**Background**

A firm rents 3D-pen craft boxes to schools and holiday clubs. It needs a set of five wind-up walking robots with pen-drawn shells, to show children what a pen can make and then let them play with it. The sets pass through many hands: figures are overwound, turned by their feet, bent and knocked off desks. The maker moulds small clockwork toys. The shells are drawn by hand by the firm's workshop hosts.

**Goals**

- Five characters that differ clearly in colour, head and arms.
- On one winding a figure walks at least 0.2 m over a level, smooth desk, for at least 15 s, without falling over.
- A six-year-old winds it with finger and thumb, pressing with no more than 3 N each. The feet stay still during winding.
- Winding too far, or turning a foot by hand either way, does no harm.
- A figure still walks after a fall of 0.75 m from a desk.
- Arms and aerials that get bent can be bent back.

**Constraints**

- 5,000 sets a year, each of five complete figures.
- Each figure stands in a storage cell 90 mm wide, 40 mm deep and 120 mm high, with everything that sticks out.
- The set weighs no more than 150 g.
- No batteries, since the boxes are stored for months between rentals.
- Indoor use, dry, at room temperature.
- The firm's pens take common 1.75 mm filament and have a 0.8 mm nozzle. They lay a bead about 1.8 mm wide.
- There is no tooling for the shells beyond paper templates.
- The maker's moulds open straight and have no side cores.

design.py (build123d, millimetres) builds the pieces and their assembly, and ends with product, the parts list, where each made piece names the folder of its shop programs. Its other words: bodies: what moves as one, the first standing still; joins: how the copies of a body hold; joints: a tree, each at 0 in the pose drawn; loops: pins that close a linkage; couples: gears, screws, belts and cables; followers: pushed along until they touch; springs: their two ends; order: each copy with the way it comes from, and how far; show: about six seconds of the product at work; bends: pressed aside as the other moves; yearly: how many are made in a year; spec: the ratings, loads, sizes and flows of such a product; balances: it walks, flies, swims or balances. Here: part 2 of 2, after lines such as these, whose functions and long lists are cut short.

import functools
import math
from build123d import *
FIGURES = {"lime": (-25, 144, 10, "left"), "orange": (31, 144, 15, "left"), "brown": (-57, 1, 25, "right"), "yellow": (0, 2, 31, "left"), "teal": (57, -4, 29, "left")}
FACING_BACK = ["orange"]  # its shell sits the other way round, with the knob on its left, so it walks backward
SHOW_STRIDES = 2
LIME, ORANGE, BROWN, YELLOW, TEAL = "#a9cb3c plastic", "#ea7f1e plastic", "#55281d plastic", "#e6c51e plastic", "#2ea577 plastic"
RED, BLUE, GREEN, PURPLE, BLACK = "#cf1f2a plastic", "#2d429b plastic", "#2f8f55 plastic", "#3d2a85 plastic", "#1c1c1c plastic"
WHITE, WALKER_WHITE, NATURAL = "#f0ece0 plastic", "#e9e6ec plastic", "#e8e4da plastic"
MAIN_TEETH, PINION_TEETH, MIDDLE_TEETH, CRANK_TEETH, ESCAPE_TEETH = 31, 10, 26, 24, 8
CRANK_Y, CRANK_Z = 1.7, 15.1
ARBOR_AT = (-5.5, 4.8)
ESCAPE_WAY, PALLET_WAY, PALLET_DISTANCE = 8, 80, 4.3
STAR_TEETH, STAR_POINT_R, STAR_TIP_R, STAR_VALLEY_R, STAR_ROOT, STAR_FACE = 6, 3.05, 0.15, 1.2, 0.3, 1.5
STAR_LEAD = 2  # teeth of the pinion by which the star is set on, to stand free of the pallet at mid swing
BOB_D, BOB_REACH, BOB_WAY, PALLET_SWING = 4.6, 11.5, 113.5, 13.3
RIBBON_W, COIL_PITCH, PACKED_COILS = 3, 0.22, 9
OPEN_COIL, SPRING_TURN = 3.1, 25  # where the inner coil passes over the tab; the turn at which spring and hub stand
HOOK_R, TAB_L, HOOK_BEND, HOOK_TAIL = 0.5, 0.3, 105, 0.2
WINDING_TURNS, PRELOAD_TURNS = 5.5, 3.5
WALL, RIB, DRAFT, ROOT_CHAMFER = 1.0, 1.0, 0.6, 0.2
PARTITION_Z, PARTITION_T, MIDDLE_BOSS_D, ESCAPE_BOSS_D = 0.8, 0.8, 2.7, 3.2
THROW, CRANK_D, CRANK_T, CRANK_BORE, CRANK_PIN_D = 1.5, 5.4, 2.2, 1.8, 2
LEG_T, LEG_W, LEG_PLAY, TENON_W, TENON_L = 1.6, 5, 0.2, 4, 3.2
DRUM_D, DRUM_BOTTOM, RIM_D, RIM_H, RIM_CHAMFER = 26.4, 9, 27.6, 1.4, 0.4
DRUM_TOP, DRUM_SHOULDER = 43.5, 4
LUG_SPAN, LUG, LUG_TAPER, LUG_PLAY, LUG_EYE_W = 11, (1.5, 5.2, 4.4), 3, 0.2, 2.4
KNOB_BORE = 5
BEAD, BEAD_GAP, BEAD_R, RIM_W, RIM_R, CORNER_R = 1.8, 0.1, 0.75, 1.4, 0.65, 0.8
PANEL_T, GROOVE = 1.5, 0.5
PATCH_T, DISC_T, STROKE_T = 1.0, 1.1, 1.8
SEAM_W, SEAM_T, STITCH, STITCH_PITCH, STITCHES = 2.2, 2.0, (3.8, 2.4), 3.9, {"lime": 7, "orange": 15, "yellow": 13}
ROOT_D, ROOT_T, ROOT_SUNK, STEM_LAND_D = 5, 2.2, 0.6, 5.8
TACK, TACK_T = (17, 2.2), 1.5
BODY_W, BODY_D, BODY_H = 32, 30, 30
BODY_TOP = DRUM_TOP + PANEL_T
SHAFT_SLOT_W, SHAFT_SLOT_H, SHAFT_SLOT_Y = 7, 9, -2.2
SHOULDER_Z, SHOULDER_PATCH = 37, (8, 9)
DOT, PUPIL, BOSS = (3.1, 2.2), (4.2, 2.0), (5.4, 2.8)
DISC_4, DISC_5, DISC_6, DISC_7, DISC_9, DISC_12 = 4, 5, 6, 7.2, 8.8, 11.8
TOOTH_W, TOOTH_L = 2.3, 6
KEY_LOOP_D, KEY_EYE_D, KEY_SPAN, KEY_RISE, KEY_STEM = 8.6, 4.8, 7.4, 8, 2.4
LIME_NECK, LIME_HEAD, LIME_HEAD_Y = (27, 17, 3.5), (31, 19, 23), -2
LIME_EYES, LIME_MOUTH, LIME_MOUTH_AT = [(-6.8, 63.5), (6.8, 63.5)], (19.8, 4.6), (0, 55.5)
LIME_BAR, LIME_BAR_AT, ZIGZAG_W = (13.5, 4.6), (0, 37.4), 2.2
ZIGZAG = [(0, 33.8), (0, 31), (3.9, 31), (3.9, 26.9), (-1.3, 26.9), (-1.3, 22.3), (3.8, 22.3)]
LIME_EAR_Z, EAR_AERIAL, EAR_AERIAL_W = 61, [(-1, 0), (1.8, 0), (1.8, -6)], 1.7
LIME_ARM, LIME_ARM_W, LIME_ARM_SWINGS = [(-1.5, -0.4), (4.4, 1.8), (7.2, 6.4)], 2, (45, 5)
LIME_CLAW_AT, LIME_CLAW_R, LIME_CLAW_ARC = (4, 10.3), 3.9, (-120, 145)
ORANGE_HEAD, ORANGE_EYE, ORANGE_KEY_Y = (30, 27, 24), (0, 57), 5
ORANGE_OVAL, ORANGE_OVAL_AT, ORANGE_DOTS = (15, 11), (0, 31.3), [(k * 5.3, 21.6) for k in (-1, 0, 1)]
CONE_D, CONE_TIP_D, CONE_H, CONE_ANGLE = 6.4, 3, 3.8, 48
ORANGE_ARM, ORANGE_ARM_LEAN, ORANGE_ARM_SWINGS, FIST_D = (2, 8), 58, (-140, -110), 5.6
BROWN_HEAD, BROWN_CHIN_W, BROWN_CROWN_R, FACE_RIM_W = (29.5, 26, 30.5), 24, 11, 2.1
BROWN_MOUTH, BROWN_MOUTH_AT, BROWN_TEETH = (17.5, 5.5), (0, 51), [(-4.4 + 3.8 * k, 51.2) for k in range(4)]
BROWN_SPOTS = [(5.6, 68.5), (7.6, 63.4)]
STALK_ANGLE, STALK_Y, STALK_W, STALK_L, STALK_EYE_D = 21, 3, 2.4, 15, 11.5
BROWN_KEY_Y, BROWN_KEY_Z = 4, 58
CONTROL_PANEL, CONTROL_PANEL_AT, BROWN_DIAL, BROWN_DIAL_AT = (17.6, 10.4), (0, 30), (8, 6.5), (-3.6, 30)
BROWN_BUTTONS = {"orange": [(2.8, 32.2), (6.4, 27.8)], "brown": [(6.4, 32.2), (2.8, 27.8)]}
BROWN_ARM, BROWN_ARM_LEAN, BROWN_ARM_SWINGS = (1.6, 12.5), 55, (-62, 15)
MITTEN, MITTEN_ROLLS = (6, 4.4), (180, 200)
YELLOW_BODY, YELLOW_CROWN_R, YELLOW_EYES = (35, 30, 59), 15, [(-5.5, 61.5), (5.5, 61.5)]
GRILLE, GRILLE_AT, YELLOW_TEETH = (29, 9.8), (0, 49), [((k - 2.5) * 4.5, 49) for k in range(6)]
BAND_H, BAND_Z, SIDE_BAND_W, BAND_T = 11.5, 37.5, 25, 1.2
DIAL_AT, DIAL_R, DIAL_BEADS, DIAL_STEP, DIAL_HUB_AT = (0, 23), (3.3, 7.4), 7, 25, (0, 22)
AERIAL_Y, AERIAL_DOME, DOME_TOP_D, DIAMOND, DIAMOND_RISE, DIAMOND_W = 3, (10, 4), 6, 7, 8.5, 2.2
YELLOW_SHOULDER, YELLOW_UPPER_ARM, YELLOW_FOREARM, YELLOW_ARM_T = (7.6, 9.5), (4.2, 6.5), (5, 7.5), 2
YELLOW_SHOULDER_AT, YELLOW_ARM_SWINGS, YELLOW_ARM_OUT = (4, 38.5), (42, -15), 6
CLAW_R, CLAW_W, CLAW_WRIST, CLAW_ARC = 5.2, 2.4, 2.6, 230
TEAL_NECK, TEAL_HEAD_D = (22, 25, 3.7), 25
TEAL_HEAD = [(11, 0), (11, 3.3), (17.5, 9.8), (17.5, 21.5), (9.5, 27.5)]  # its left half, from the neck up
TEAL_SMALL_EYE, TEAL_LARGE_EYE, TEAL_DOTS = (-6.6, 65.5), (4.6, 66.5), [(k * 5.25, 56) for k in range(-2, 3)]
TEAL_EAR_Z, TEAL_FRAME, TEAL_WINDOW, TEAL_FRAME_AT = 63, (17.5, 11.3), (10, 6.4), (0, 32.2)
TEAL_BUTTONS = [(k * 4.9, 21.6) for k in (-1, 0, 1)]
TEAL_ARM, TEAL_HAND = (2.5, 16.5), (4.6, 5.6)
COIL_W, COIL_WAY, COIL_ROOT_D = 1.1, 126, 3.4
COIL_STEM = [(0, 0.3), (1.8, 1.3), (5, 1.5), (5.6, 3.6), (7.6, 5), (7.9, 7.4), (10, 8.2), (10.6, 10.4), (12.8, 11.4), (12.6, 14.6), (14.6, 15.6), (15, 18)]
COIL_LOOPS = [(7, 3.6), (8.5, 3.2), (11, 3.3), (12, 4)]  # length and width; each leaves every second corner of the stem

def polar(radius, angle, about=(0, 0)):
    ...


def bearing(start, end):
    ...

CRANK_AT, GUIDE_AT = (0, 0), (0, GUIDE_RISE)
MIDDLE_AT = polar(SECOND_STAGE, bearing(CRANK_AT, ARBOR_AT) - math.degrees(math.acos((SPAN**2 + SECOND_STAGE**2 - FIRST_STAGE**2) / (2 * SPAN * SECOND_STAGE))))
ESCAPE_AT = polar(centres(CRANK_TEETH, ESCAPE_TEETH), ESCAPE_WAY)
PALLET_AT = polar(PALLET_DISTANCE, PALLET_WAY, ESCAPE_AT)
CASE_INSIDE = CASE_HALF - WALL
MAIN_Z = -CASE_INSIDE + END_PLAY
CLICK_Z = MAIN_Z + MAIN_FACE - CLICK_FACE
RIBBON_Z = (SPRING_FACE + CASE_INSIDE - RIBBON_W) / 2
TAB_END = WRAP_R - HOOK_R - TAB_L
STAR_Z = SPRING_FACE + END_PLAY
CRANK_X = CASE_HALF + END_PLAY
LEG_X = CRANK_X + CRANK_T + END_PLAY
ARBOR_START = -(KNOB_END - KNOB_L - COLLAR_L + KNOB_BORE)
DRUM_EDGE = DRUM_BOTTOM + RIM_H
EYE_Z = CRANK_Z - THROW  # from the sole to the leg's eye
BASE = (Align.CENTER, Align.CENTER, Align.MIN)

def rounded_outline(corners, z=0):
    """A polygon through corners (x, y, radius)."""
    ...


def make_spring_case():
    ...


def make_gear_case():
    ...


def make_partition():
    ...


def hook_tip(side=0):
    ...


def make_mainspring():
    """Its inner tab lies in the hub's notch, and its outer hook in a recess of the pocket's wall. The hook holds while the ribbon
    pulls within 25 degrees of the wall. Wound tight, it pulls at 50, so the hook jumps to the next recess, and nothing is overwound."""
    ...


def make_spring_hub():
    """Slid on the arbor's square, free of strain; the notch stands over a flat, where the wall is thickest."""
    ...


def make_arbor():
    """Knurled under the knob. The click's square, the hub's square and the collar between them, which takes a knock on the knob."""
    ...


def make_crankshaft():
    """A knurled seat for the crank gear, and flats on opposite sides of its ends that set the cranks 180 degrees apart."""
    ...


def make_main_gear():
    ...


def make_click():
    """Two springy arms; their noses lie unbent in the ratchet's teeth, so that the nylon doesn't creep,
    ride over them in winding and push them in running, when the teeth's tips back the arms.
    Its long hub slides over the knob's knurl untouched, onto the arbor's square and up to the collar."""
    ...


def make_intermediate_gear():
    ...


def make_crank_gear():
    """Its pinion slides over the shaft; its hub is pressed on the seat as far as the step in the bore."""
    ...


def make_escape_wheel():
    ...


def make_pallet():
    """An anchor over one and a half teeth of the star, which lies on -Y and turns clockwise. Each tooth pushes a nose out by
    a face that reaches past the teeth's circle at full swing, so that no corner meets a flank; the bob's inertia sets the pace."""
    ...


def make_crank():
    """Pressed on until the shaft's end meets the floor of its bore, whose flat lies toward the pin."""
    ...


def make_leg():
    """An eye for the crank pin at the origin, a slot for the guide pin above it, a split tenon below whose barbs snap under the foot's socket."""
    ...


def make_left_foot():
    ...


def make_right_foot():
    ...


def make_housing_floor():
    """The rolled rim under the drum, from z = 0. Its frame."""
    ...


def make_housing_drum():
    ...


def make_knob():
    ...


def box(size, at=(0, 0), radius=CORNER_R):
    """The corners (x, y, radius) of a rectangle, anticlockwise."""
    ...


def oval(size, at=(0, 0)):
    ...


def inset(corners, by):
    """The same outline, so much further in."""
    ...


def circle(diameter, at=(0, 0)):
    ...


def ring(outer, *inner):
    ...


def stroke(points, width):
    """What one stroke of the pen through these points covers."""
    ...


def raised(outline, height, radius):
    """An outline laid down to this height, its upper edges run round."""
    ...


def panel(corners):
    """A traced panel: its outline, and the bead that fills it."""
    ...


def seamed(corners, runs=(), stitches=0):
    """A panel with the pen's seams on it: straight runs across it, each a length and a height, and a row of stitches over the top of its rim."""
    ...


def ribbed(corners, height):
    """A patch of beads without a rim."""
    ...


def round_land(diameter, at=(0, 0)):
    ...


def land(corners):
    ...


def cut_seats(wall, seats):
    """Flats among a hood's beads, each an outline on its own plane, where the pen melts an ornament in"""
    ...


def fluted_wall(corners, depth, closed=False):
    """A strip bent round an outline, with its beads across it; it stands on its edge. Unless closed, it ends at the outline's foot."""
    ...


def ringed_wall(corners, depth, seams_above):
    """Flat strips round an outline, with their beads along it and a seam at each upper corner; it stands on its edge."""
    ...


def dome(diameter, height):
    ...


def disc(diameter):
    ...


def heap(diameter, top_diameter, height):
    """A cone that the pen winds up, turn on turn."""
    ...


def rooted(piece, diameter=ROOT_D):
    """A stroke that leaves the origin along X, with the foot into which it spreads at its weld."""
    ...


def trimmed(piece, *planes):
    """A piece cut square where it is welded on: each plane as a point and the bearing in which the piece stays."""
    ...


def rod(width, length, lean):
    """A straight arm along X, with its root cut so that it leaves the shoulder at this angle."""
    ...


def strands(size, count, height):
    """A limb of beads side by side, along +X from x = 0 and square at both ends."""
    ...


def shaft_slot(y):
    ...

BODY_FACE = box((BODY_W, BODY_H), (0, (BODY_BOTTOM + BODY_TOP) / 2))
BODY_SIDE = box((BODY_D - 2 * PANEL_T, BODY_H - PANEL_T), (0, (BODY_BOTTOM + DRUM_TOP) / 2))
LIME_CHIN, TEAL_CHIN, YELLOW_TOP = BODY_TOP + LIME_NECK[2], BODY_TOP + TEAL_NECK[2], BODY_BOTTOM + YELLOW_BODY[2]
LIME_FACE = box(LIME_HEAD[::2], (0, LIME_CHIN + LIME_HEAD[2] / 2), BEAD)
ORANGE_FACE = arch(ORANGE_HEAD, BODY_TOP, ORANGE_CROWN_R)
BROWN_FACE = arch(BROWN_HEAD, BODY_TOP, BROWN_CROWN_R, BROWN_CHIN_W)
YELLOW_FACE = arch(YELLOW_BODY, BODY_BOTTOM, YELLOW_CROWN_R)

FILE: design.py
TEAL_FACE = [(side * x, TEAL_CHIN + z, BEAD) for side in (1, -1) for x, z in TEAL_HEAD[::side]]


def seat(at, way, depth):
    """A flat on a hood, facing out in this bearing of the face's plane; its X runs to the front or back."""
    return Plane((*polar(-GROOVE, way, at), depth), x_dir=(0, 0, math.copysign(1, -polar(1, way)[0])), z_dir=(*polar(1, way), 0)).location


def inner_depth(depth):
    return depth - 2 * PANEL_T


LIME_EAR_SEAT = seat((-LIME_HEAD[0] / 2, LIME_EAR_Z), 180, inner_depth(LIME_HEAD[1]) / 2)
ORANGE_CROWN = (0, BODY_TOP + ORANGE_HEAD[2] - ORANGE_HEAD[0] / 2)
ORANGE_KEY_SEAT, *CONE_SEATS = (seat(polar(ORANGE_HEAD[0] / 2, 90 + a, ORANGE_CROWN), 90 + a, inner_depth(ORANGE_HEAD[1]) / 2 - ORANGE_KEY_Y) for a in (0, CONE_ANGLE, -CONE_ANGLE))
BROWN_LEAN = math.degrees(math.atan((BROWN_HEAD[0] - BROWN_CHIN_W) / 2 / BROWN_HEAD[2]))
BROWN_CROWN = (BROWN_HEAD[0] / 2 - BROWN_CROWN_R / math.tan(math.radians(45 - BROWN_LEAN / 2)), BODY_TOP + BROWN_HEAD[2] - BROWN_CROWN_R)
STALK_SEATS = [seat(polar(BROWN_CROWN_R, 90 - side * STALK_ANGLE, (side * BROWN_CROWN[0], BROWN_CROWN[1])), 90 - side * STALK_ANGLE, inner_depth(BROWN_HEAD[1]) / 2 - STALK_Y) for side in (-1, 1)]
BROWN_KEY_SEAT = seat(polar(BROWN_KEY_Z - BODY_TOP, 90 - BROWN_LEAN, (BROWN_CHIN_W / 2, BODY_TOP)), -BROWN_LEAN, inner_depth(BROWN_HEAD[1]) / 2 - BROWN_KEY_Y)
YELLOW_AERIAL_SEAT = seat((0, YELLOW_TOP), 90, inner_depth(YELLOW_BODY[1]) / 2 - AERIAL_Y)
BAND_SEATS = [seat((side * YELLOW_BODY[0] / 2, BAND_Z), 90 - 90 * side, inner_depth(YELLOW_BODY[1]) / 2) for side in (-1, 1)]
TEAL_AERIAL_SEAT = seat((0, TEAL_CHIN + TEAL_HEAD[-1][1]), 90, inner_depth(TEAL_HEAD_D) / 2)
TEAL_EAR_SEATS = [seat((side * TEAL_HEAD[2][0], TEAL_EAR_Z), 90 - 90 * side, inner_depth(TEAL_HEAD_D) / 2) for side in (-1, 1)]


# Pieces that several figures share


def make_body_face():
    """Front and back alike."""
    return seamed(BODY_FACE, [(BODY_W - BEAD, BODY_TOP - SEAM_W / 2 - 2 * BEAD_GAP)])


def make_body_side():
    return panel(BODY_SIDE)


def make_slotted_side():
    with BuildPart() as side:
        add(make_body_side())
        extrude(shaft_slot(-SHAFT_SLOT_Y), PANEL_T, both=True, mode=Mode.SUBTRACT)
    return side.part


def make_body_top():
    with BuildPart() as top:
        add(panel(box((BODY_W, inner_depth(BODY_D)))))
        with GridLocations(LUG_SPAN, 0, 2, 1):  # slots for the drum's lugs
            Box(LUG[0] + LUG_PLAY, LUG[1] + LUG_PLAY, PANEL_T, align=BASE, mode=Mode.SUBTRACT)
    return top.part


def make_tack():
    """One stroke across the body's top and through the eyes of both lugs, which locks the shell on its walker before the head hides it."""
    return raised(rounded_outline(oval(TACK)), TACK_T, RIM_R)


def make_shoulder_patch():
    """Its beads run fore and aft, and are melted flat where the arm is welded on."""
    with BuildPart() as patch:
        add(ribbed(oval(SHOULDER_PATCH[::-1]), PATCH_T - BEAD_GAP), rotation=(0, 0, 90))
        add(raised(circle(ROOT_D), PATCH_T, GROOVE))
    return patch.part


def make_dot():
    return dome(*DOT)


def make_pupil():
    return dome(*PUPIL)


def make_boss():
    return raised(circle(BOSS[0]), BOSS[1], BOSS[0] / 2.5)


def make_disc_4():
    return disc(DISC_4)


def make_disc_5():
    return disc(DISC_5)


def make_disc_6():
    return disc(DISC_6)


def make_disc_7():
    return disc(DISC_7)


def make_disc_9():
    return disc(DISC_9)


def make_disc_12():
    return disc(DISC_12)


def make_tooth():
    return raised(rounded_outline(oval((TOOTH_W, TOOTH_L))), PANEL_T, TOOTH_W / 2 - 2 * BEAD_GAP)


def make_dummy_key():
    with BuildPart() as key:
        for side, height in ((-1, STROKE_T), (1, STROKE_T - BEAD_GAP)):
            at = (KEY_RISE, side * KEY_SPAN / 2)
            add(raised(ring(circle(KEY_LOOP_D, at), circle(KEY_EYE_D, at)), height, BEAD_R))
        add(raised(rounded_outline(oval((2 * KEY_RISE, KEY_STEM))), STROKE_T + BEAD_GAP, BEAD_R))
    return rooted(key.part)


# Lime figure


def make_lime_neck():
    with BuildPart() as neck:
        extrude(ring(rounded_outline(box(LIME_NECK, radius=BEAD)), rounded_outline(inset(box(LIME_NECK), 2 * BEAD))), LIME_NECK[2], dir=(0, 0, 1))
        fillet(neck.faces().sort_by(Axis.Z)[-1].outer_wire().edges(), RIM_R)
    return neck.part


def make_lime_face():
    return seamed(LIME_FACE, [(LIME_HEAD[0] - (k + 1) * BEAD, LIME_CHIN + (k + 0.6) * (SEAM_W - GROOVE / 2)) for k in range(2)], STITCHES["lime"])


def make_lime_hood():
    return cut_seats(ringed_wall(LIME_FACE, inner_depth(LIME_HEAD[1]), LIME_EAR_Z), [(LIME_EAR_SEAT, round_land(DISC_9))])


def make_lime_mouth():
    return ribbed(box(LIME_MOUTH), STROKE_T)


def make_lime_bar():
    return ribbed(box(LIME_BAR), STROKE_T)


def make_zigzag():
    return raised(stroke(ZIGZAG, ZIGZAG_W), PANEL_T, ZIGZAG_W / 2 - BEAD_GAP)


def make_ear_aerial():
    way = bearing(*EAR_AERIAL[1:])
    return trimmed(raised(stroke([*EAR_AERIAL[:2], polar(1, way, EAR_AERIAL[2])], EAR_AERIAL_W), EAR_AERIAL_W, BEAD_R), ((0, 0), 0), (EAR_AERIAL[2], way + 180))


def make_aerial_tip():
    return trimmed(raised(rounded_outline(oval((1.4 * DOT[0], DOT[0] - 2 * BEAD_GAP), (0.55 * DOT[0], 0))), DOT[1], DOT[0] / 2.5), ((0, 0), 0))


def make_lime_arm():
    with BuildSketch() as outline:
        with BuildLine():
            ThreePointArc(*LIME_ARM)
            offset(amount=LIME_ARM_W / 2)
        make_face()
    with BuildPart() as arm:
        add(raised(outline.sketch, STROKE_T, BEAD_R))
        extrude(circle(2 * LIME_CLAW_R + LIME_ARM_W, LIME_CLAW_AT), STROKE_T, mode=Mode.SUBTRACT)
    return trimmed(arm.part, ((0, 0), 0))


def make_lime_claw():
    with BuildSketch() as outline:
        SlotArc(CenterArc((0, 0), LIME_CLAW_R, *LIME_CLAW_ARC, mode=Mode.PRIVATE), LIME_ARM_W)
    return raised(outline.sketch, STROKE_T, BEAD_R)


# Orange figure


def make_orange_face():
    return seamed(ORANGE_FACE, [(ORANGE_HEAD[0] - BEAD, BODY_TOP + 0.6 * SEAM_W)], STITCHES["orange"])


def make_orange_hood():
    return cut_seats(fluted_wall(ORANGE_FACE, inner_depth(ORANGE_HEAD[1])), [(ORANGE_KEY_SEAT, circle(STEM_LAND_D)), *((at, round_land(CONE_D)) for at in CONE_SEATS)])


def make_orange_oval():
    return ribbed(oval(ORANGE_OVAL), PANEL_T)


def make_ear_cone():
    return heap(CONE_D, CONE_TIP_D, CONE_H)


def make_orange_arm():
    return rod(*ORANGE_ARM, ORANGE_ARM_LEAN)


def make_fist():
    with BuildPart() as fist:
        add(raised(circle(FIST_D - 1, (FIST_D / 3, 0)), FIST_D / 1.5, FIST_D / 3))
        for way in (-65, 0, 65):
            add(raised(circle(FIST_D / 2, polar(FIST_D / 3.5, way, (FIST_D / 3, 0))), FIST_D / 1.8, FIST_D / 4.5))
    return trimmed(fist.part, ((0, 0), 0))


# Brown figure


def make_brown_face():
    return panel(BROWN_FACE)


def make_brown_hood():
    return cut_seats(fluted_wall(BROWN_FACE, inner_depth(BROWN_HEAD[1])), [(at, circle(STEM_LAND_D)) for at in (*STALK_SEATS, BROWN_KEY_SEAT)])


def make_face_rim():
    outline = [(x, z, max(radius, BEAD)) for x, z, radius in BROWN_FACE]
    return raised(ring(rounded_outline(outline), rounded_outline(inset(outline, FACE_RIM_W))), PANEL_T, FACE_RIM_W / 2 - BEAD_GAP)


def make_brown_mouth():
    return ribbed(box(BROWN_MOUTH), PATCH_T)


def make_eye_stalk():
    with BuildPart() as stalk:
        add(raised(circle(STALK_EYE_D, (STALK_L, 0)), STROKE_T, 2 * RIM_R))
        add(raised(rounded_outline(oval((STALK_L, STALK_W), (STALK_L / 2 - 3, 0))), STROKE_T - BEAD_GAP, STALK_W / 2 - 2 * BEAD_GAP))
    return rooted(stalk.part)


def make_control_panel():
    return panel(box(CONTROL_PANEL))


def make_brown_dial():
    return ribbed(oval(BROWN_DIAL), PANEL_T)


def make_brown_arm():
    return rod(*BROWN_ARM, BROWN_ARM_LEAN)


def make_mitten():
    return trimmed(raised(rounded_outline(oval(MITTEN, (MITTEN[0] / 2 - GROOVE, 0))), BROWN_ARM[0], BEAD_R), ((0, 0), 0))


# Yellow figure


def dial_outline(margin):
    span = DIAL_STEP * (DIAL_BEADS - 1)
    with BuildSketch() as outline:
        with BuildLine():
            for radius in (DIAL_R[0] - margin, DIAL_R[1] + margin):
                ThreePointArc(*(polar(radius, 90 + k * span / 2 + k * math.degrees((BEAD / 2 + margin) / radius), DIAL_AT) for k in (-1, 0, 1)))
            for k in (-1, 1):
                Line(*(polar(radius, 90 + k * span / 2 + k * math.degrees((BEAD / 2 + margin) / radius), DIAL_AT) for radius in (DIAL_R[0] - margin, DIAL_R[1] + margin)))
        make_face()
    return outline.sketch


def make_yellow_face():
    return seamed(YELLOW_FACE, stitches=STITCHES["yellow"])


def make_yellow_hood():
    depth = inner_depth(YELLOW_BODY[1])
    with BuildPart() as hood:
        add(cut_seats(fluted_wall(YELLOW_FACE, depth), [(YELLOW_AERIAL_SEAT, round_land(DISC_12)), *((at, land(box((depth + 2, BAND_H)))) for at in BAND_SEATS)]))
        extrude(Plane((-YELLOW_BODY[0] / 2, 0, depth / 2), x_dir=(0, 0, 1), z_dir=(-1, 0, 0)) * shaft_slot(-SHAFT_SLOT_Y), 2 * PANEL_T, both=True, mode=Mode.SUBTRACT)
    return hood.part


def make_waist_band():
    return ribbed(box((YELLOW_BODY[0], BAND_H)), BAND_T)


def make_side_band():
    return ribbed(box((SIDE_BAND_W, BAND_H)), BAND_T)


def make_grille():
    windows = [rounded_outline(box((TOOTH_W + 2 * BEAD_GAP, TOOTH_L + 2 * BEAD_GAP), at)) for at in YELLOW_TEETH]
    return raised(ring(rounded_outline(box(GRILLE, GRILLE_AT, BEAD)), *windows), STROKE_T, BEAD_R)


def make_yellow_dial():
    with BuildPart() as dial:
        extrude(dial_outline(-GROOVE / 2), PANEL_T - GROOVE, dir=(0, 0, 1))
        for k in range(DIAL_BEADS):
            way = 90 + DIAL_STEP * (k - DIAL_BEADS // 2)
            add(Pos(*polar(sum(DIAL_R) / 2, way, DIAL_AT)) * Rot(0, 0, way) * raised(rounded_outline(oval((DIAL_R[1] - DIAL_R[0], BEAD - BEAD_GAP))), PANEL_T, RIM_R))
    return dial.part


def make_aerial_dome():
    return heap(AERIAL_DOME[0], DOME_TOP_D, AERIAL_DOME[1])


def make_diamond_aerial():
    corners = [(*polar(DIAMOND / math.sqrt(2), 90 * k, (DIAMOND_RISE, 0)), 1.2) for k in range(4)]
    with BuildPart() as aerial:
        add(raised(ring(rounded_outline(corners), rounded_outline(inset(corners, DIAMOND_W - 2 * BEAD_GAP))), STROKE_T, BEAD_R))
        add(raised(rounded_outline(oval((2 * DIAMOND_RISE - 5, DIAMOND_W))), STROKE_T - BEAD_GAP, BEAD_R))
    return rooted(aerial.part, DISC_4)


def make_yellow_shoulder():
    return strands(YELLOW_SHOULDER, 3, YELLOW_ARM_T)


def make_yellow_upper_arm():
    return strands(YELLOW_UPPER_ARM, 2, YELLOW_ARM_T)


def make_yellow_forearm():
    return strands(YELLOW_FOREARM, 2, YELLOW_ARM_T)


def make_yellow_claw():
    with BuildSketch() as outline:
        SlotArc(CenterArc((CLAW_WRIST + CLAW_R, 0), CLAW_R, 180 - CLAW_ARC / 2, CLAW_ARC, mode=Mode.PRIVATE), CLAW_W)
    with BuildPart() as claw:
        add(raised(outline.sketch, YELLOW_ARM_T, CLAW_W / 2 - BEAD_GAP))
        add(raised(rounded_outline(oval((2 * CLAW_WRIST, CLAW_W + GROOVE))), YELLOW_ARM_T - BEAD_GAP, BEAD_R))
    return trimmed(claw.part, ((0, 0), 0))


# Teal figure


def make_teal_neck():
    return fluted_wall(box(TEAL_NECK, radius=BEAD), TEAL_NECK[2], closed=True)


def make_teal_face():
    return seamed(TEAL_FACE, [(2 * TEAL_HEAD[0][0] - BEAD, TEAL_CHIN + 0.6 * SEAM_W)])


def make_teal_hood():
    return cut_seats(ringed_wall(TEAL_FACE, inner_depth(TEAL_HEAD_D), TEAL_EAR_Z), [(TEAL_AERIAL_SEAT, circle(STEM_LAND_D)), *((at, round_land(DISC_7)) for at in TEAL_EAR_SEATS)])


def make_ear_patch():
    return ribbed(oval((DISC_7 - 2 * GROOVE, DISC_7)), DISC_T)


def make_chest_frame():
    return raised(ring(rounded_outline(box(TEAL_FRAME, radius=BEAD)), land(box(TEAL_WINDOW, radius=BEAD))), PANEL_T, PATCH_T)


def make_chest_window():
    return ribbed(box(TEAL_WINDOW, radius=BEAD), PANEL_T)


def make_teal_arm():
    return rooted(strands(TEAL_ARM, 2, PANEL_T))


def make_teal_hand():
    return strands(TEAL_HAND, 3, STROKE_T)


def make_coil_aerial():
    with BuildPart() as aerial:
        for at, size in zip(COIL_STEM[3::2], COIL_LOOPS):
            loop = oval(size, (size[0] / 2 - COIL_W / 4, 0))
            add(Pos(*at) * Rot(0, 0, COIL_WAY) * raised(ring(rounded_outline(loop), rounded_outline(inset(loop, COIL_W))), COIL_W, COIL_W / 2 - BEAD_GAP))
        add(raised(stroke(COIL_STEM, COIL_W), PANEL_T, COIL_W / 2 - BEAD_GAP / 2))
        for at, diameter in ((COIL_STEM[0], COIL_ROOT_D), (COIL_STEM[-1], 2 * COIL_W)):
            add(raised(circle(diameter, at), STROKE_T, BEAD_R))
    return trimmed(aerial.part, ((0, 0), 90))


# ---------------------------------------------------------------- where the pieces stand

SIDES = {"right": -1, "left": 1}


def stand(figure):
    x, y, turn, _ = FIGURES[figure]
    return Pos(x, y) * Rot(0, 0, turn)


def walker(figure):
    return stand(figure) * Rot(0, 0, 180 * (figure in FACING_BACK))


def motor(figure, at=CRANK_AT, z=0, turn=0):
    return walker(figure) * Plane.YZ.location * Pos(CRANK_Y + at[0], CRANK_Z + at[1], z) * Rot(0, 0, turn)


def meshed(turn, teeth, at, other_teeth, other_at):
    """The turn at which a gear at other_at meshes with one that stands at this turn."""
    way = bearing(at, other_at)
    return way + 180 + 180 / other_teeth - (turn - way) * teeth / other_teeth


MIDDLE_TURN = meshed(0, MAIN_TEETH, ARBOR_AT, PINION_TEETH, MIDDLE_AT)
CRANK_TURN = meshed(MIDDLE_TURN, MIDDLE_TEETH, MIDDLE_AT, PINION_TEETH, CRANK_AT)
ESCAPE_TURN = meshed(CRANK_TURN, CRANK_TEETH, CRANK_AT, ESCAPE_TEETH, ESCAPE_AT) + STAR_LEAD * 360 / ESCAPE_TEETH


def lifted(figure, side):
    return side != SIDES[FIGURES[figure][3]]


def crank_place(figure, side):
    return motor(figure, CRANK_AT, side * CRANK_X, 180 * lifted(figure, side)) * Rot(0, 180 * (side < 0), 0)


def foot_place(figure, side):
    return walker(figure) * Pos(0, 0, 2 * THROW * lifted(figure, side))


def leg_place(figure, side):
    return foot_place(figure, side) * Pos(side * (LEG_X + LEG_T / 2), CRANK_Y, EYE_Z) * Rot(0, 0, 180 * (side < 0)) * Plane.YZ.location


def front(depth=BODY_D, y=0, turn=0):
    """The flat side of a front panel; turned by 180, of a back panel."""
    return Pos(0, y) * Rot(0, 0, turn) * Plane.XZ.offset(depth / 2 - PANEL_T).location


def hood(depth, y=0):
    return front(depth, y) * Pos(0, 0, -inner_depth(depth))


def flank(side):
    return Rot(0, 0, 90 * side) * Plane.XZ.offset(BODY_W / 2 - PANEL_T).location


def on(panel_place, at=(0, 0), above=0):
    return panel_place * Pos(*at, PANEL_T + above)


def upright(seat_place, thickness):
    """A flat piece that stands along its X on a hood's seat, and faces forward."""
    return Plane(seat_place.position, x_dir=Plane(seat_place).z_dir, z_dir=(0, 0, 1)).location * Pos(0, 0, -thickness / 2)


def shoulder(side, swing, thickness, above=0):
    """X out of the shoulder patch; Y down, or swung so far forward."""
    out = BODY_W / 2 + PATCH_T + above
    return Pos(side * out, 0, SHOULDER_Z) * Rot(-swing, 0, 0) * Plane((0, 0, 0), x_dir=(side, 0, 0), z_dir=(0, side, 0)).location * Pos(0, 0, -thickness / 2)


def yellow_arm(side, along, out=YELLOW_ARM_OUT):
    """X down the arm, from the middle of its shoulder; Z forward."""
    x = side * (YELLOW_BODY[0] / 2 - GROOVE + BAND_T + out)
    return Pos(x, *YELLOW_SHOULDER_AT) * Rot(-YELLOW_ARM_SWINGS[side > 0], 0, 0) * Plane((0, 0, 0), x_dir=(0, 0, -1), z_dir=(0, -1, 0)).location * Pos(along, 0, -YELLOW_ARM_T / 2)


SHELL, WELDS = {}, {figure: [] for figure in FIGURES}  # each piece of pen work; each figure's copies in the order of welding
SEAMS, BODY_ENDS = [], {}
OUT, ALONG, ACROSS, BEHIND = (0, 0, 1), (1, 0, 0), (0, 1, 0), (0, 0, -1)


def draw(figure, name, make, colour, places, onto, come=OUT, seams=()):
    """Adds copies of a piece to a figure, each brought up from that way and welded onto the copy named, and along its further seams. Gives their names."""
    places = places if isinstance(places, list) else [places]
    entry, names = SHELL.setdefault(name, {"make": make, "colour": colour, "places": []}), []
    for place, base in zip(places, onto if isinstance(onto, list) else [onto] * len(places)):
        entry["places"].append(stand(figure) * place)
        names.append(f"{name}-{len(entry['places'])}")
        WELDS[figure].append((names[-1], base, stand(figure) * place, come))
        SEAMS.extend([names[-1], other] for other in seams)
    return names if len(names) > 1 else names[0]


def draw_body(figure, colour, patch_colour):
    """The open-bottomed box. Gives its top, its front and its two shoulder patches."""
    name, knob = figure.title(), 1 if figure in FACING_BACK else -1
    top = draw(figure, f"{name} body top", make_body_top, colour, Pos(0, 0, DRUM_TOP), None)
    sides = {knob: draw(figure, f"{name} slotted side", make_slotted_side, colour, flank(knob), top),
             -knob: draw(figure, f"{name} plain side", make_body_side, colour, flank(-knob), top)}
    chest, _ = draw(figure, f"{name} body face", make_body_face, colour, [front(), front(turn=180)], top, seams=sides.values())
    patches = draw(figure, f"{name} figure shoulder patch", make_shoulder_patch, patch_colour, [on(flank(s), (0, SHOULDER_Z)) for s in (-1, 1)], [sides[-1], sides[1]])
    return top, chest, patches


def draw_tack(figure, colour, top):
    """What is drawn before it is the body; what follows is added on the walker."""
    BODY_ENDS[figure] = len(WELDS[figure])
    draw(figure, f"{figure.title()} tack", make_tack, colour, Pos(0, 0, BODY_TOP), top, ALONG)


def draw_head(figure, colour, base, depth, make_hood, make_face, y=0, overhangs=False):
    """Gives the hood and the face. Face and back are welded to the base too, unless they overhang it."""
    name = figure.title()
    strip = draw(figure, f"{name} figure hood", make_hood, colour, hood(depth, y), base, ACROSS)
    face, _ = draw(figure, f"{name} figure face", make_face, colour, [front(depth, y), front(depth, y, 180)], strip, seams=[] if overhangs else [base])
    return strip, face


def draw_lime(f="lime"):
    top, chest, patches = draw_body(f, LIME, BLUE)
    draw(f, "Chest bar", make_lime_bar, ORANGE, on(front(), LIME_BAR_AT), chest)
    draw(f, "Chest zigzag", make_zigzag, BLUE, on(front()), chest)
    arm_places = [shoulder(s, swing, STROKE_T) for s, swing in zip((-1, 1), LIME_ARM_SWINGS)]
    arms = draw(f, "Curved arm", make_lime_arm, ORANGE, arm_places, patches, ALONG)
    draw(f, "Lime claw", make_lime_claw, LIME, [at * Pos(*LIME_CLAW_AT) for at in arm_places], arms, ACROSS)
    draw_tack(f, LIME, top)
    neck = draw(f, "Plain neck", make_lime_neck, ORANGE, Pos(0, LIME_HEAD_Y, BODY_TOP), top)
    strip, face = draw_head(f, LIME, neck, LIME_HEAD[1], make_lime_hood, make_lime_face, LIME_HEAD_Y, overhangs=True)
    plane, ear = front(LIME_HEAD[1], LIME_HEAD_Y), hood(LIME_HEAD[1], LIME_HEAD_Y)
    draw(f, "Row of teeth", make_lime_mouth, WHITE, on(plane, LIME_MOUTH_AT), face)
    whites = draw(f, "Eye white", make_disc_7, WHITE, [on(plane, at) for at in LIME_EYES], face)
    draw(f, "Pupil", make_pupil, BLACK, [on(plane, at, DISC_T) for at in LIME_EYES], whites)
    plate = draw(f, "Ear plate", make_disc_9, ORANGE, ear * LIME_EAR_SEAT, strip)
    boss = draw(f, "Blue boss", make_boss, BLUE, ear * LIME_EAR_SEAT * Pos(0, 0, DISC_T), plate)
    root = ear * upright(LIME_EAR_SEAT * Pos(0, 0, DISC_T + BOSS[1]), EAR_AERIAL_W)
    aerial = draw(f, "Ear aerial", make_ear_aerial, LIME, root, boss, ALONG)
    draw(f, "Ear aerial tip", make_aerial_tip, ORANGE, root * Pos(*EAR_AERIAL[2]) * Rot(0, 0, bearing(*EAR_AERIAL[1:])), aerial, ALONG)


def draw_orange(f="orange"):
    top, chest, patches = draw_body(f, ORANGE, GREEN)
    draw(f, "Chest oval", make_orange_oval, BLUE, on(front(), ORANGE_OVAL_AT), chest)
    draw(f, "Blue dot", make_dot, BLUE, [on(front(), at) for at in ORANGE_DOTS], chest)
    bosses = draw(f, "Shoulder boss", make_boss, GREEN, [on(flank(s), (0, SHOULDER_Z), PATCH_T) for s in (-1, 1)], patches)
    arm_places = [shoulder(s, swing, ORANGE_ARM[0], BOSS[1]) * Rot(0, 0, ORANGE_ARM_LEAN) for s, swing in zip((-1, 1), ORANGE_ARM_SWINGS)]
    arms = draw(f, "Raised arm", make_orange_arm, BROWN, arm_places, bosses, ALONG)
    draw(f, "Fist", make_fist, GREEN, [at * Pos(ORANGE_ARM[1], 0, -GROOVE) for at in arm_places], arms, ALONG)
    draw_tack(f, ORANGE, top)
    strip, face = draw_head(f, ORANGE, top, ORANGE_HEAD[1], make_orange_hood, make_orange_face)
    plane, roof = front(ORANGE_HEAD[1]), hood(ORANGE_HEAD[1])
    eye = draw(f, "Red eye ring", make_disc_12, RED, on(plane, ORANGE_EYE), face)
    eye = draw(f, "Eye white", make_disc_7, WHITE, on(plane, ORANGE_EYE, DISC_T), eye)
    draw(f, "Pupil", make_pupil, BLACK, on(plane, ORANGE_EYE, 2 * DISC_T), eye)
    draw(f, "Ear cone", make_ear_cone, GREEN, [roof * at for at in CONE_SEATS], strip)
    draw(f, "Yellow dummy key", make_dummy_key, YELLOW, roof * upright(ORANGE_KEY_SEAT, STROKE_T), strip, ALONG)


def draw_brown(f="brown"):
    top, chest, patches = draw_body(f, BROWN, BLUE)
    board = draw(f, "Chest plate", make_control_panel, WHITE, on(front(), CONTROL_PANEL_AT), chest)
    draw(f, "Brown oval", make_brown_dial, BROWN, on(front(), BROWN_DIAL_AT, PANEL_T), board)
    draw(f, "Orange dot", make_dot, ORANGE, [on(front(), at, PANEL_T) for at in BROWN_BUTTONS["orange"]], board)
    draw(f, "Brown dot", make_dot, BROWN, [on(front(), at, PANEL_T) for at in BROWN_BUTTONS["brown"]], board)
    arm_places = [shoulder(s, swing, BROWN_ARM[0]) * Rot(0, 0, BROWN_ARM_LEAN) for s, swing in zip((-1, 1), BROWN_ARM_SWINGS)]
    arms = draw(f, "Thin arm", make_brown_arm, YELLOW, arm_places, patches, ALONG)
    centred = Pos(0, 0, BROWN_ARM[0] / 2)
    draw(f, "Mitten", make_mitten, ORANGE, [at * Pos(BROWN_ARM[1], 0) * centred * Rot(roll, 0, 0) * centred.inverse() for at, roll in zip(arm_places, MITTEN_ROLLS)], arms, ALONG)
    draw_tack(f, BROWN, top)
    strip, face = draw_head(f, WHITE, top, BROWN_HEAD[1], make_brown_hood, make_brown_face)
    plane, roof = front(BROWN_HEAD[1]), hood(BROWN_HEAD[1])
    draw(f, "Face rim", make_face_rim, BLUE, on(plane), face)
    mouth = draw(f, "Blue mouth", make_brown_mouth, BLUE, on(plane, BROWN_MOUTH_AT), face)
    draw(f, "Orange tooth", make_tooth, ORANGE, [on(plane, at, PATCH_T) for at in BROWN_TEETH], mouth)
    draw(f, "Large spot", make_disc_5, BLUE, on(plane, BROWN_SPOTS[0]), face)
    draw(f, "Small spot", make_disc_4, BLUE, on(plane, BROWN_SPOTS[1]), face)
    stalk_places = [roof * upright(at, STROKE_T) for at in STALK_SEATS]
    stalks = draw(f, "Eye stalk", make_eye_stalk, BROWN, stalk_places, strip, ALONG)
    eyes = draw(f, "Blue iris", make_disc_9, BLUE, [at * Pos(STALK_L, 0, STROKE_T) for at in stalk_places], stalks)
    draw(f, "Black boss", make_boss, BLACK, [at * Pos(STALK_L, 0, STROKE_T + DISC_T) for at in stalk_places], eyes)
    draw(f, "Brown dummy key", make_dummy_key, BROWN, roof * upright(BROWN_KEY_SEAT, STROKE_T), strip, ALONG)


def draw_yellow(f="yellow"):
    plane, rear, roof = front(YELLOW_BODY[1]), front(YELLOW_BODY[1], turn=180), hood(YELLOW_BODY[1])
    deck = draw(f, "Yellow deck", make_body_top, YELLOW, Pos(0, 0, DRUM_TOP), None)
    draw_tack(f, YELLOW, deck)
    strip = draw(f, "Yellow figure hood", make_yellow_hood, YELLOW, roof, deck, ACROSS)
    face, back = draw(f, "Yellow figure face", make_yellow_face, YELLOW, [plane, rear], strip, seams=[deck])
    draw(f, "Waist band", make_waist_band, RED, [on(plane, (0, BAND_Z)), on(rear, (0, BAND_Z))], [face, back])
    bands = draw(f, "Side band", make_side_band, RED, [roof * at for at in BAND_SEATS], strip)
    draw(f, "Red eye", make_boss, RED, [on(plane, at) for at in YELLOW_EYES], face)
    draw(f, "Mouth grille", make_grille, BLACK, on(plane), face)
    draw(f, "White tooth", make_tooth, WHITE, [on(plane, at) for at in YELLOW_TEETH], face)
    draw(f, "Belly fan", make_yellow_dial, WHITE, on(plane), face)
    draw(f, "Black boss", make_boss, BLACK, on(plane, DIAL_HUB_AT), face)
    base = draw(f, "Aerial base", make_disc_12, GREEN, roof * YELLOW_AERIAL_SEAT, strip)
    base = draw(f, "Aerial dome", make_aerial_dome, BLUE, roof * YELLOW_AERIAL_SEAT * Pos(0, 0, DISC_T), base)
    draw(f, "Diamond aerial", make_diamond_aerial, RED, roof * upright(YELLOW_AERIAL_SEAT * Pos(0, 0, DISC_T + AERIAL_DOME[1]), STROKE_T), base, ALONG)
    along = YELLOW_SHOULDER[1] / 2
    links = draw(f, "Shoulder block", make_yellow_shoulder, GREEN, [yellow_arm(s, -along, YELLOW_SHOULDER[0] / 2 - BEAD_GAP / 4) for s in (-1, 1)], bands)
    for name, make, colour, length in (("Upper arm", make_yellow_upper_arm, BLUE, YELLOW_UPPER_ARM[1]), ("Forearm", make_yellow_forearm, GREEN, YELLOW_FOREARM[1]), ("White claw", make_yellow_claw, WHITE, 0)):
        links = draw(f, name, make, colour, [yellow_arm(s, along) for s in (-1, 1)], links)
        along += length


def draw_teal(f="teal"):
    top, chest, patches = draw_body(f, TEAL, ORANGE)
    draw(f, "Chest frame", make_chest_frame, RED, on(front(), TEAL_FRAME_AT), chest)
    draw(f, "Chest inlay", make_chest_window, ORANGE, on(front(), TEAL_FRAME_AT), chest)
    draw(f, "Orange dot", make_dot, ORANGE, [on(front(), at) for at in TEAL_BUTTONS[::2]], chest)
    draw(f, "Purple dot", make_dot, PURPLE, on(front(), TEAL_BUTTONS[1]), chest)
    pads = draw(f, "Shoulder disc", make_disc_7, TEAL, [on(flank(s), (0, SHOULDER_Z), PATCH_T) for s in (-1, 1)], patches)
    arm_places = [shoulder(s, 90 + 90 * s, PANEL_T, DISC_T) for s in (-1, 1)]
    arms = draw(f, "Straight arm", make_teal_arm, WHITE, arm_places, pads, ALONG)
    draw(f, "Teal hand", make_teal_hand, TEAL, [at * Pos(TEAL_ARM[1], 0) for at in arm_places], arms, ALONG)
    draw_tack(f, TEAL, top)
    neck = draw(f, "Ribbed neck", make_teal_neck, ORANGE, Pos(0, 0, BODY_TOP), top)
    strip, face = draw_head(f, TEAL, neck, TEAL_HEAD_D, make_teal_hood, make_teal_face)
    plane, roof = front(TEAL_HEAD_D), hood(TEAL_HEAD_D)
    for at, layers in ((TEAL_SMALL_EYE, [("Small eye white", make_disc_9, WHITE), ("Small iris", make_disc_6, RED), ("Pupil", make_pupil, BLACK)]),
                       (TEAL_LARGE_EYE, [("Large eye white", make_disc_12, WHITE), ("Large iris", make_disc_9, RED), ("Black boss", make_boss, BLACK)])):
        eye = face
        for k, layer in enumerate(layers):
            eye = draw(f, *layer, on(plane, at, k * DISC_T), eye)
    draw(f, "Red dot", make_dot, RED, [on(plane, at) for at in TEAL_DOTS], face)
    draw(f, "Ear patch", make_ear_patch, ORANGE, [roof * at for at in TEAL_EAR_SEATS], strip)
    draw(f, "Coil aerial", make_coil_aerial, YELLOW, roof * upright(TEAL_AERIAL_SEAT, STROKE_T) * Rot(0, 0, -90), strip, ACROSS)


for draw_figure in (draw_lime, draw_orange, draw_brown, draw_yellow, draw_teal):
    draw_figure()


@functools.cache
def solid(make):
    return make()


def pen_work(name):
    return [place * solid(SHELL[name]["make"]) for place in SHELL[name]["places"]]


if __name__ == "__main__":
    assembly = Compound(children=[
        *[walker(f) * Pos(0, 0, DRUM_BOTTOM) * solid(make_housing_floor) for f in FIGURES],  # Housing floor
        *[walker(f) * Pos(0, 0, DRUM_EDGE) * solid(make_housing_drum) for f in FIGURES],  # Housing drum

        *[motor(f) * solid(make_spring_case) for f in FIGURES],  # Spring case
        *[motor(f) * solid(make_gear_case) for f in FIGURES],  # Gear case
        *[motor(f, z=PARTITION_Z) * solid(make_partition) for f in FIGURES],  # Partition
        *[motor(f, ARBOR_AT, RIBBON_Z, SPRING_TURN) * solid(make_mainspring) for f in FIGURES],  # Mainspring
        *[motor(f, ARBOR_AT) * solid(make_arbor) for f in FIGURES],  # Arbor
        *[motor(f, ARBOR_AT, RIBBON_Z, SPRING_TURN) * solid(make_spring_hub) for f in FIGURES],  # Spring hub
        *[motor(f, ARBOR_AT, CLICK_Z) * solid(make_click) for f in FIGURES],  # Click
        *[motor(f, ARBOR_AT, ARBOR_START + KNOB_BORE) * Rot(180, 0, 0) * solid(make_knob) for f in FIGURES],  # Knob
        *[motor(f, ARBOR_AT, MAIN_Z) * solid(make_main_gear) for f in FIGURES],  # Main gear
        *[motor(f, MIDDLE_AT, 0, MIDDLE_TURN) * solid(make_intermediate_gear) for f in FIGURES],  # Intermediate gear
        *[motor(f, turn=180 * lifted(f, SIDES["left"])) * solid(make_crankshaft) for f in FIGURES],  # Crankshaft
        *[motor(f, turn=CRANK_TURN) * solid(make_crank_gear) for f in FIGURES],  # Crank gear
        *[motor(f, ESCAPE_AT, 0, ESCAPE_TURN) * solid(make_escape_wheel) for f in FIGURES],  # Escape wheel
        *[motor(f, PALLET_AT, STAR_Z, PALLET_WAY - 90) * solid(make_pallet) for f in FIGURES],  # Pallet
        *[crank_place(f, side) * solid(make_crank) for f in FIGURES for side in SIDES.values()],  # Crank
        *[leg_place(f, side) * solid(make_leg) for f in FIGURES for side in SIDES.values()],  # Leg
        *[foot_place(f, SIDES["right"]) * solid(make_right_foot) for f in FIGURES],  # Right foot
        *[foot_place(f, SIDES["left"]) * solid(make_left_foot) for f in FIGURES],  # Left foot
        *pen_work("Lime body top"),  # Lime body top
        *pen_work("Lime slotted side"),  # Lime slotted side
        *pen_work("Lime plain side"),  # Lime plain side
        *pen_work("Lime body face"),  # Lime body face
        *pen_work("Lime figure shoulder patch"),  # Lime figure shoulder patch
        *pen_work("Chest bar"),  # Chest bar
        *pen_work("Chest zigzag"),  # Chest zigzag
        *pen_work("Curved arm"),  # Curved arm
        *pen_work("Lime claw"),  # Lime claw
        *pen_work("Lime tack"),  # Lime tack
        *pen_work("Plain neck"),  # Plain neck
        *pen_work("Lime figure hood"),  # Lime figure hood
        *pen_work("Lime figure face"),  # Lime figure face
        *pen_work("Row of teeth"),  # Row of teeth
        *pen_work("Eye white"),  # Eye white
        *pen_work("Pupil"),  # Pupil
        *pen_work("Ear plate"),  # Ear plate
        *pen_work("Blue boss"),  # Blue boss
        *pen_work("Ear aerial"),  # Ear aerial
        *pen_work("Ear aerial tip"),  # Ear aerial tip
        *pen_work("Orange body top"),  # Orange body top
        *pen_work("Orange slotted side"),  # Orange slotted side
        *pen_work("Orange plain side"),  # Orange plain side
        *pen_work("Orange body face"),  # Orange body face
        *pen_work("Orange figure shoulder patch"),  # Orange figure shoulder patch
        *pen_work("Chest oval"),  # Chest oval
        *pen_work("Blue dot"),  # Blue dot
        *pen_work("Shoulder boss"),  # Shoulder boss
        *pen_work("Raised arm"),  # Raised arm
        *pen_work("Fist"),  # Fist
        *pen_work("Orange tack"),  # Orange tack
        *pen_work("Orange figure hood"),  # Orange figure hood
        *pen_work("Orange figure face"),  # Orange figure face
        *pen_work("Red eye ring"),  # Red eye ring
        *pen_work("Ear cone"),  # Ear cone
        *pen_work("Yellow dummy key"),  # Yellow dummy key
        *pen_work("Brown body top"),  # Brown body top
        *pen_work("Brown slotted side"),  # Brown slotted side
        *pen_work("Brown plain side"),  # Brown plain side
        *pen_work("Brown body face"),  # Brown body face
        *pen_work("Brown figure shoulder patch"),  # Brown figure shoulder patch
        *pen_work("Chest plate"),  # Chest plate
        *pen_work("Brown oval"),  # Brown oval
        *pen_work("Orange dot"),  # Orange dot
        *pen_work("Brown dot"),  # Brown dot
        *pen_work("Thin arm"),  # Thin arm
        *pen_work("Mitten"),  # Mitten
        *pen_work("Brown tack"),  # Brown tack
        *pen_work("Brown figure hood"),  # Brown figure hood
        *pen_work("Brown figure face"),  # Brown figure face
        *pen_work("Face rim"),  # Face rim
        *pen_work("Blue mouth"),  # Blue mouth
        *pen_work("Orange tooth"),  # Orange tooth
        *pen_work("Large spot"),  # Large spot
        *pen_work("Small spot"),  # Small spot
        *pen_work("Eye stalk"),  # Eye stalk
        *pen_work("Blue iris"),  # Blue iris
        *pen_work("Black boss"),  # Black boss
        *pen_work("Brown dummy key"),  # Brown dummy key
        *pen_work("Yellow deck"),  # Yellow deck
        *pen_work("Yellow tack"),  # Yellow tack
        *pen_work("Yellow figure hood"),  # Yellow figure hood
        *pen_work("Yellow figure face"),  # Yellow figure face
        *pen_work("Waist band"),  # Waist band
        *pen_work("Side band"),  # Side band
        *pen_work("Red eye"),  # Red eye
        *pen_work("Mouth grille"),  # Mouth grille
        *pen_work("White tooth"),  # White tooth
        *pen_work("Belly fan"),  # Belly fan
        *pen_work("Aerial base"),  # Aerial base
        *pen_work("Aerial dome"),  # Aerial dome
        *pen_work("Diamond aerial"),  # Diamond aerial
        *pen_work("Shoulder block"),  # Shoulder block
        *pen_work("Upper arm"),  # Upper arm
        *pen_work("Forearm"),  # Forearm
        *pen_work("White claw"),  # White claw
        *pen_work("Teal body top"),  # Teal body top
        *pen_work("Teal slotted side"),  # Teal slotted side
        *pen_work("Teal plain side"),  # Teal plain side
        *pen_work("Teal body face"),  # Teal body face
        *pen_work("Teal figure shoulder patch"),  # Teal figure shoulder patch
        *pen_work("Chest frame"),  # Chest frame
        *pen_work("Chest inlay"),  # Chest inlay
        *pen_work("Purple dot"),  # Purple dot
        *pen_work("Shoulder disc"),  # Shoulder disc
        *pen_work("Straight arm"),  # Straight arm
        *pen_work("Teal hand"),  # Teal hand
        *pen_work("Teal tack"),  # Teal tack
        *pen_work("Ribbed neck"),  # Ribbed neck
        *pen_work("Teal figure hood"),  # Teal figure hood
        *pen_work("Teal figure face"),  # Teal figure face
        *pen_work("Small eye white"),  # Small eye white
        *pen_work("Small iris"),  # Small iris
        *pen_work("Large eye white"),  # Large eye white
        *pen_work("Large iris"),  # Large iris
        *pen_work("Red dot"),  # Red dot
        *pen_work("Ear patch"),  # Ear patch
        *pen_work("Coil aerial"),  # Coil aerial
    ])


# ---------------------------------------------------------------- the product


def spot(place, at=(0, 0, 0)):
    return [round(v, 4) for v in (place * Pos(*at)).position]


def heading(place, along=(0, 0, 1)):
    return [round(v, 6) for v in (place * Pos(*along)).position - place.position]


pieces = {name: {"folder": name.lower().replace(" ", "_"), "material": material, "finish": finish} for name, material, finish in [
    *((name, "ABS", WALKER_WHITE) for name in ("Housing floor", "Housing drum")),
    *((name, "PA6", WALKER_WHITE) for name in ("Right foot", "Left foot")),  # their prongs spring back
    *((name, "acetal (POM)", NATURAL) for name in ("Spring case", "Gear case", "Partition", "Knob", "Spring hub", "Intermediate gear", "Escape wheel", "Crank")),
    *((name, "PA6", NATURAL) for name in ("Click", "Main gear", "Crank gear", "Pallet", "Leg")),
    *((name, "bolt steel 23MnB4", "nickel") for name in ("Arbor", "Crankshaft")),
    ("Mainspring", "spring steel", "steel")]}
pieces["Mainspring"]["flexible"] = pieces["Click"]["flexible"] = True
pieces |= {name: {"folder": entry["make"].__name__.removeprefix("make_"), "material": "PETG", "finish": entry["colour"]} for name, entry in SHELL.items()}
bodies, joins, joints, couples, loops, followers, bends, springs, order = {"housings and shells": []}, [], [], [], [], [], [], [], []
STILL = next(iter(bodies))

for n, f in enumerate(FIGURES, 1):
    axis, knob_side, up, down = heading(motor(f)), heading(motor(f), BEHIND), [0, 0, 1], [0, 0, -1]
    right, left = 2 * n - 1, 2 * n

    def own(*names):
        return [f"{name}-{n}" for name in names]

    def hinge(name, carrier, at, z, about=axis, **more):
        return {"name": f"{f} {name}", "type": "hinge", "on": carrier, "moves": f"{f} {name}", "at": spot(motor(f, at, z)), "axis": about, **more}

    def put(copies, come, travel):
        return {"put": copies, "from": come, "travel": travel}

    bodies[STILL] += own("Housing floor", "Housing drum", "Spring case", "Gear case", "Partition", "Mainspring") + [weld[0] for weld in WELDS[f]]
    bodies |= {f"{f} main gear": own("Main gear"), f"{f} arbor": own("Arbor", "Spring hub", "Click", "Knob"), f"{f} intermediate": own("Intermediate gear"),
               f"{f} crankshaft": own("Crankshaft", "Crank gear") + [f"Crank-{right}", f"Crank-{left}"], f"{f} escape wheel": own("Escape wheel"), f"{f} pallet": own("Pallet"),
               f"{f} right leg": [f"Leg-{right}", f"Right foot-{n}"], f"{f} left leg": [f"Leg-{left}", f"Left foot-{n}"]}
    # Knob and crank gear are pressed on knurls, the cranks on flats; hub and click slide on squares, and are shut in between collar and case.
    # The cases' pegs bite into flats, and cranks, floor and drum keep the cases shut.
    joins += [own(*pair) + ["press"] for pair in (("Spring case", "Gear case"), ("Arbor", "Knob"), ("Crankshaft", "Crank gear"))]
    joins.append(own("Housing floor", "Housing drum") + ["glue"])  # solvent cement on rim and frame
    joins += [[copy, base, "weld"] for copy, base, _, _ in WELDS[f] if base]  # pen seams of fresh filament
    joins.append([f"{f.title()} tack-1", f"Housing drum-{n}", "linked"])  # welded down on both sides of each lug, the tack is a staple through its eye

    # The knob winds the arbor backward through the ratchet; running, the click carries the main gear round with it.
    # The ratchet has no end: the arbor's range is one winding, after which the spring's hook slips
    joints += [hinge("main gear", STILL, ARBOR_AT, -CASE_INSIDE - WALL / 2),
               hinge("arbor", f"{f} main gear", ARBOR_AT, MAIN_Z, range=[-360 * WINDING_TURNS, 0], holds_by=own("Click", "Main gear")),
               hinge("intermediate", STILL, MIDDLE_AT, 0), hinge("crankshaft", STILL, CRANK_AT, 0), hinge("escape wheel", STILL, ESCAPE_AT, 0, knob_side),
               hinge("pallet", STILL, PALLET_AT, STAR_Z + STAR_FACE, range=[-PALLET_SWING, PALLET_SWING])]
    for (name, side), k in zip(SIDES.items(), (right, left)):
        joins += [[f"Crankshaft-{n}", f"Crank-{k}", "press"], [f"Leg-{k}", f"{name.title()} foot-{n}", "snap"]]
        joints.append(hinge(f"{name} leg", f"{f} crankshaft", (0, THROW if lifted(f, side) else -THROW), side * (LEG_X + LEG_T / 2)))
        loops.append({"between": [f"{f} {name} leg", STILL], "type": "slot", "at": spot(motor(f, GUIDE_AT, side * (LEG_X + LEG_T / 2))), "axis": axis, "along": up})
    couples += [{"follows": f"{f} crankshaft", "drive": f"{f} escape wheel", "ratio": ESCAPE_TEETH / CRANK_TEETH, "between": own("Crank gear", "Escape wheel")},
                {"follows": f"{f} intermediate", "drive": f"{f} crankshaft", "ratio": -PINION_TEETH / MIDDLE_TEETH, "between": own("Intermediate gear", "Crank gear")},
                {"follows": f"{f} main gear", "drive": f"{f} intermediate", "ratio": -PINION_TEETH / MAIN_TEETH, "between": own("Main gear", "Intermediate gear")}]
    followers.append({"joint": f"{f} pallet", "between": own("Pallet", "Escape wheel"), "pushed": True})
    bends.append(own("Click", "Main gear"))
    ribbon = motor(f, ARBOR_AT, RIBBON_Z + RIBBON_W / 2, SPRING_TURN)
    springs.append({"copy": f"Mainspring-{n}", "from": [STILL, spot(ribbon, (*hook_tip(), 0))], "to": [f"{f} arbor", spot(ribbon, (HOOK_R, TAB_END, 0))]})

    feet = [f"{name.title()} foot-{n}" for name, side in sorted(SIDES.items(), key=lambda item: not lifted(f, item[1]))]
    strokes = [put([copy], heading(place, come), 35 if "hood" in copy else 16 if "tack" in copy else 8) if base else {"put": [copy]} for copy, base, place, come in WELDS[f]]
    body, rest = strokes[:BODY_ENDS[f]], strokes[BODY_ENDS[f]:]
    if len(body) > 1:
        order.append({"group": f"{f} body", "steps": body})
    # The knob is pressed on while the arbor's far end, which stands out of the case, can rest on an anvil
    order += [
        {"group": f"{f} arbor", "steps": [{"put": own("Arbor")}, put(own("Spring hub"), axis, 8)]},
        {"group": f"{f} crankshaft", "steps": [{"put": own("Crankshaft")}, put(own("Crank gear"), knob_side, 10)]},
        {"group": f"{f} motor", "steps": [
            {"put": own("Spring case")}, put([f"@{f} arbor"], knob_side, 12), {"put": own("Mainspring"), "in_place": "wound"},
            put(own("Escape wheel"), knob_side, 12), put(own("Pallet"), knob_side, 12), put(own("Partition"), knob_side, 30), put([f"@{f} crankshaft"], knob_side, 16),
            put(own("Intermediate gear"), knob_side, 12), put(own("Click"), knob_side, 25), put(own("Main gear"), knob_side, 25), put(own("Gear case"), knob_side, 28), put(own("Knob"), knob_side, 8),
            put([f"Crank-{right}"], knob_side, 6), put([f"Crank-{left}"], axis, 6), put([f"Leg-{right}"], knob_side, 6), put([f"Leg-{left}"], axis, 6)]},
        {"group": f"{f} figure", "steps": [
            {"put": own("Housing floor")}, put([f"@{f} motor"], up, 15), put(own("Housing drum"), up, 25), *(put([foot], down, 8) for foot in feet),
            put([f"@{f} body"] if len(body) > 1 else body[0]["put"], up, 35), *rest]},
        put([f"@{f} figure"], up, 100)]

product = {
    "name": "Wind-up walking robots with pen-drawn shells",
    "yearly": 5000,
    "pieces": pieces, "bodies": bodies, "joins": joins + [[*seam, "weld"] for seam in SEAMS], "joints": joints, "couples": couples, "loops": loops,
    "followers": followers, "bends": bends, "springs": springs, "order": order,
    "balances": True,  # it walks; it has no electrics and no controlled axis, and its mainspring is its only supply
    "show": [{"move": {f"{f} arbor": -180 * WINDING_TURNS for f in FIGURES}, "seconds": 1.5},
             {"move": {f"{f} escape wheel": SHOW_STRIDES * 360 * CRANK_TEETH / ESCAPE_TEETH for f in FIGURES}, "seconds": 4.5, "steady": True}],
    "spec": {"grams": 23 * len(FIGURES)},
}
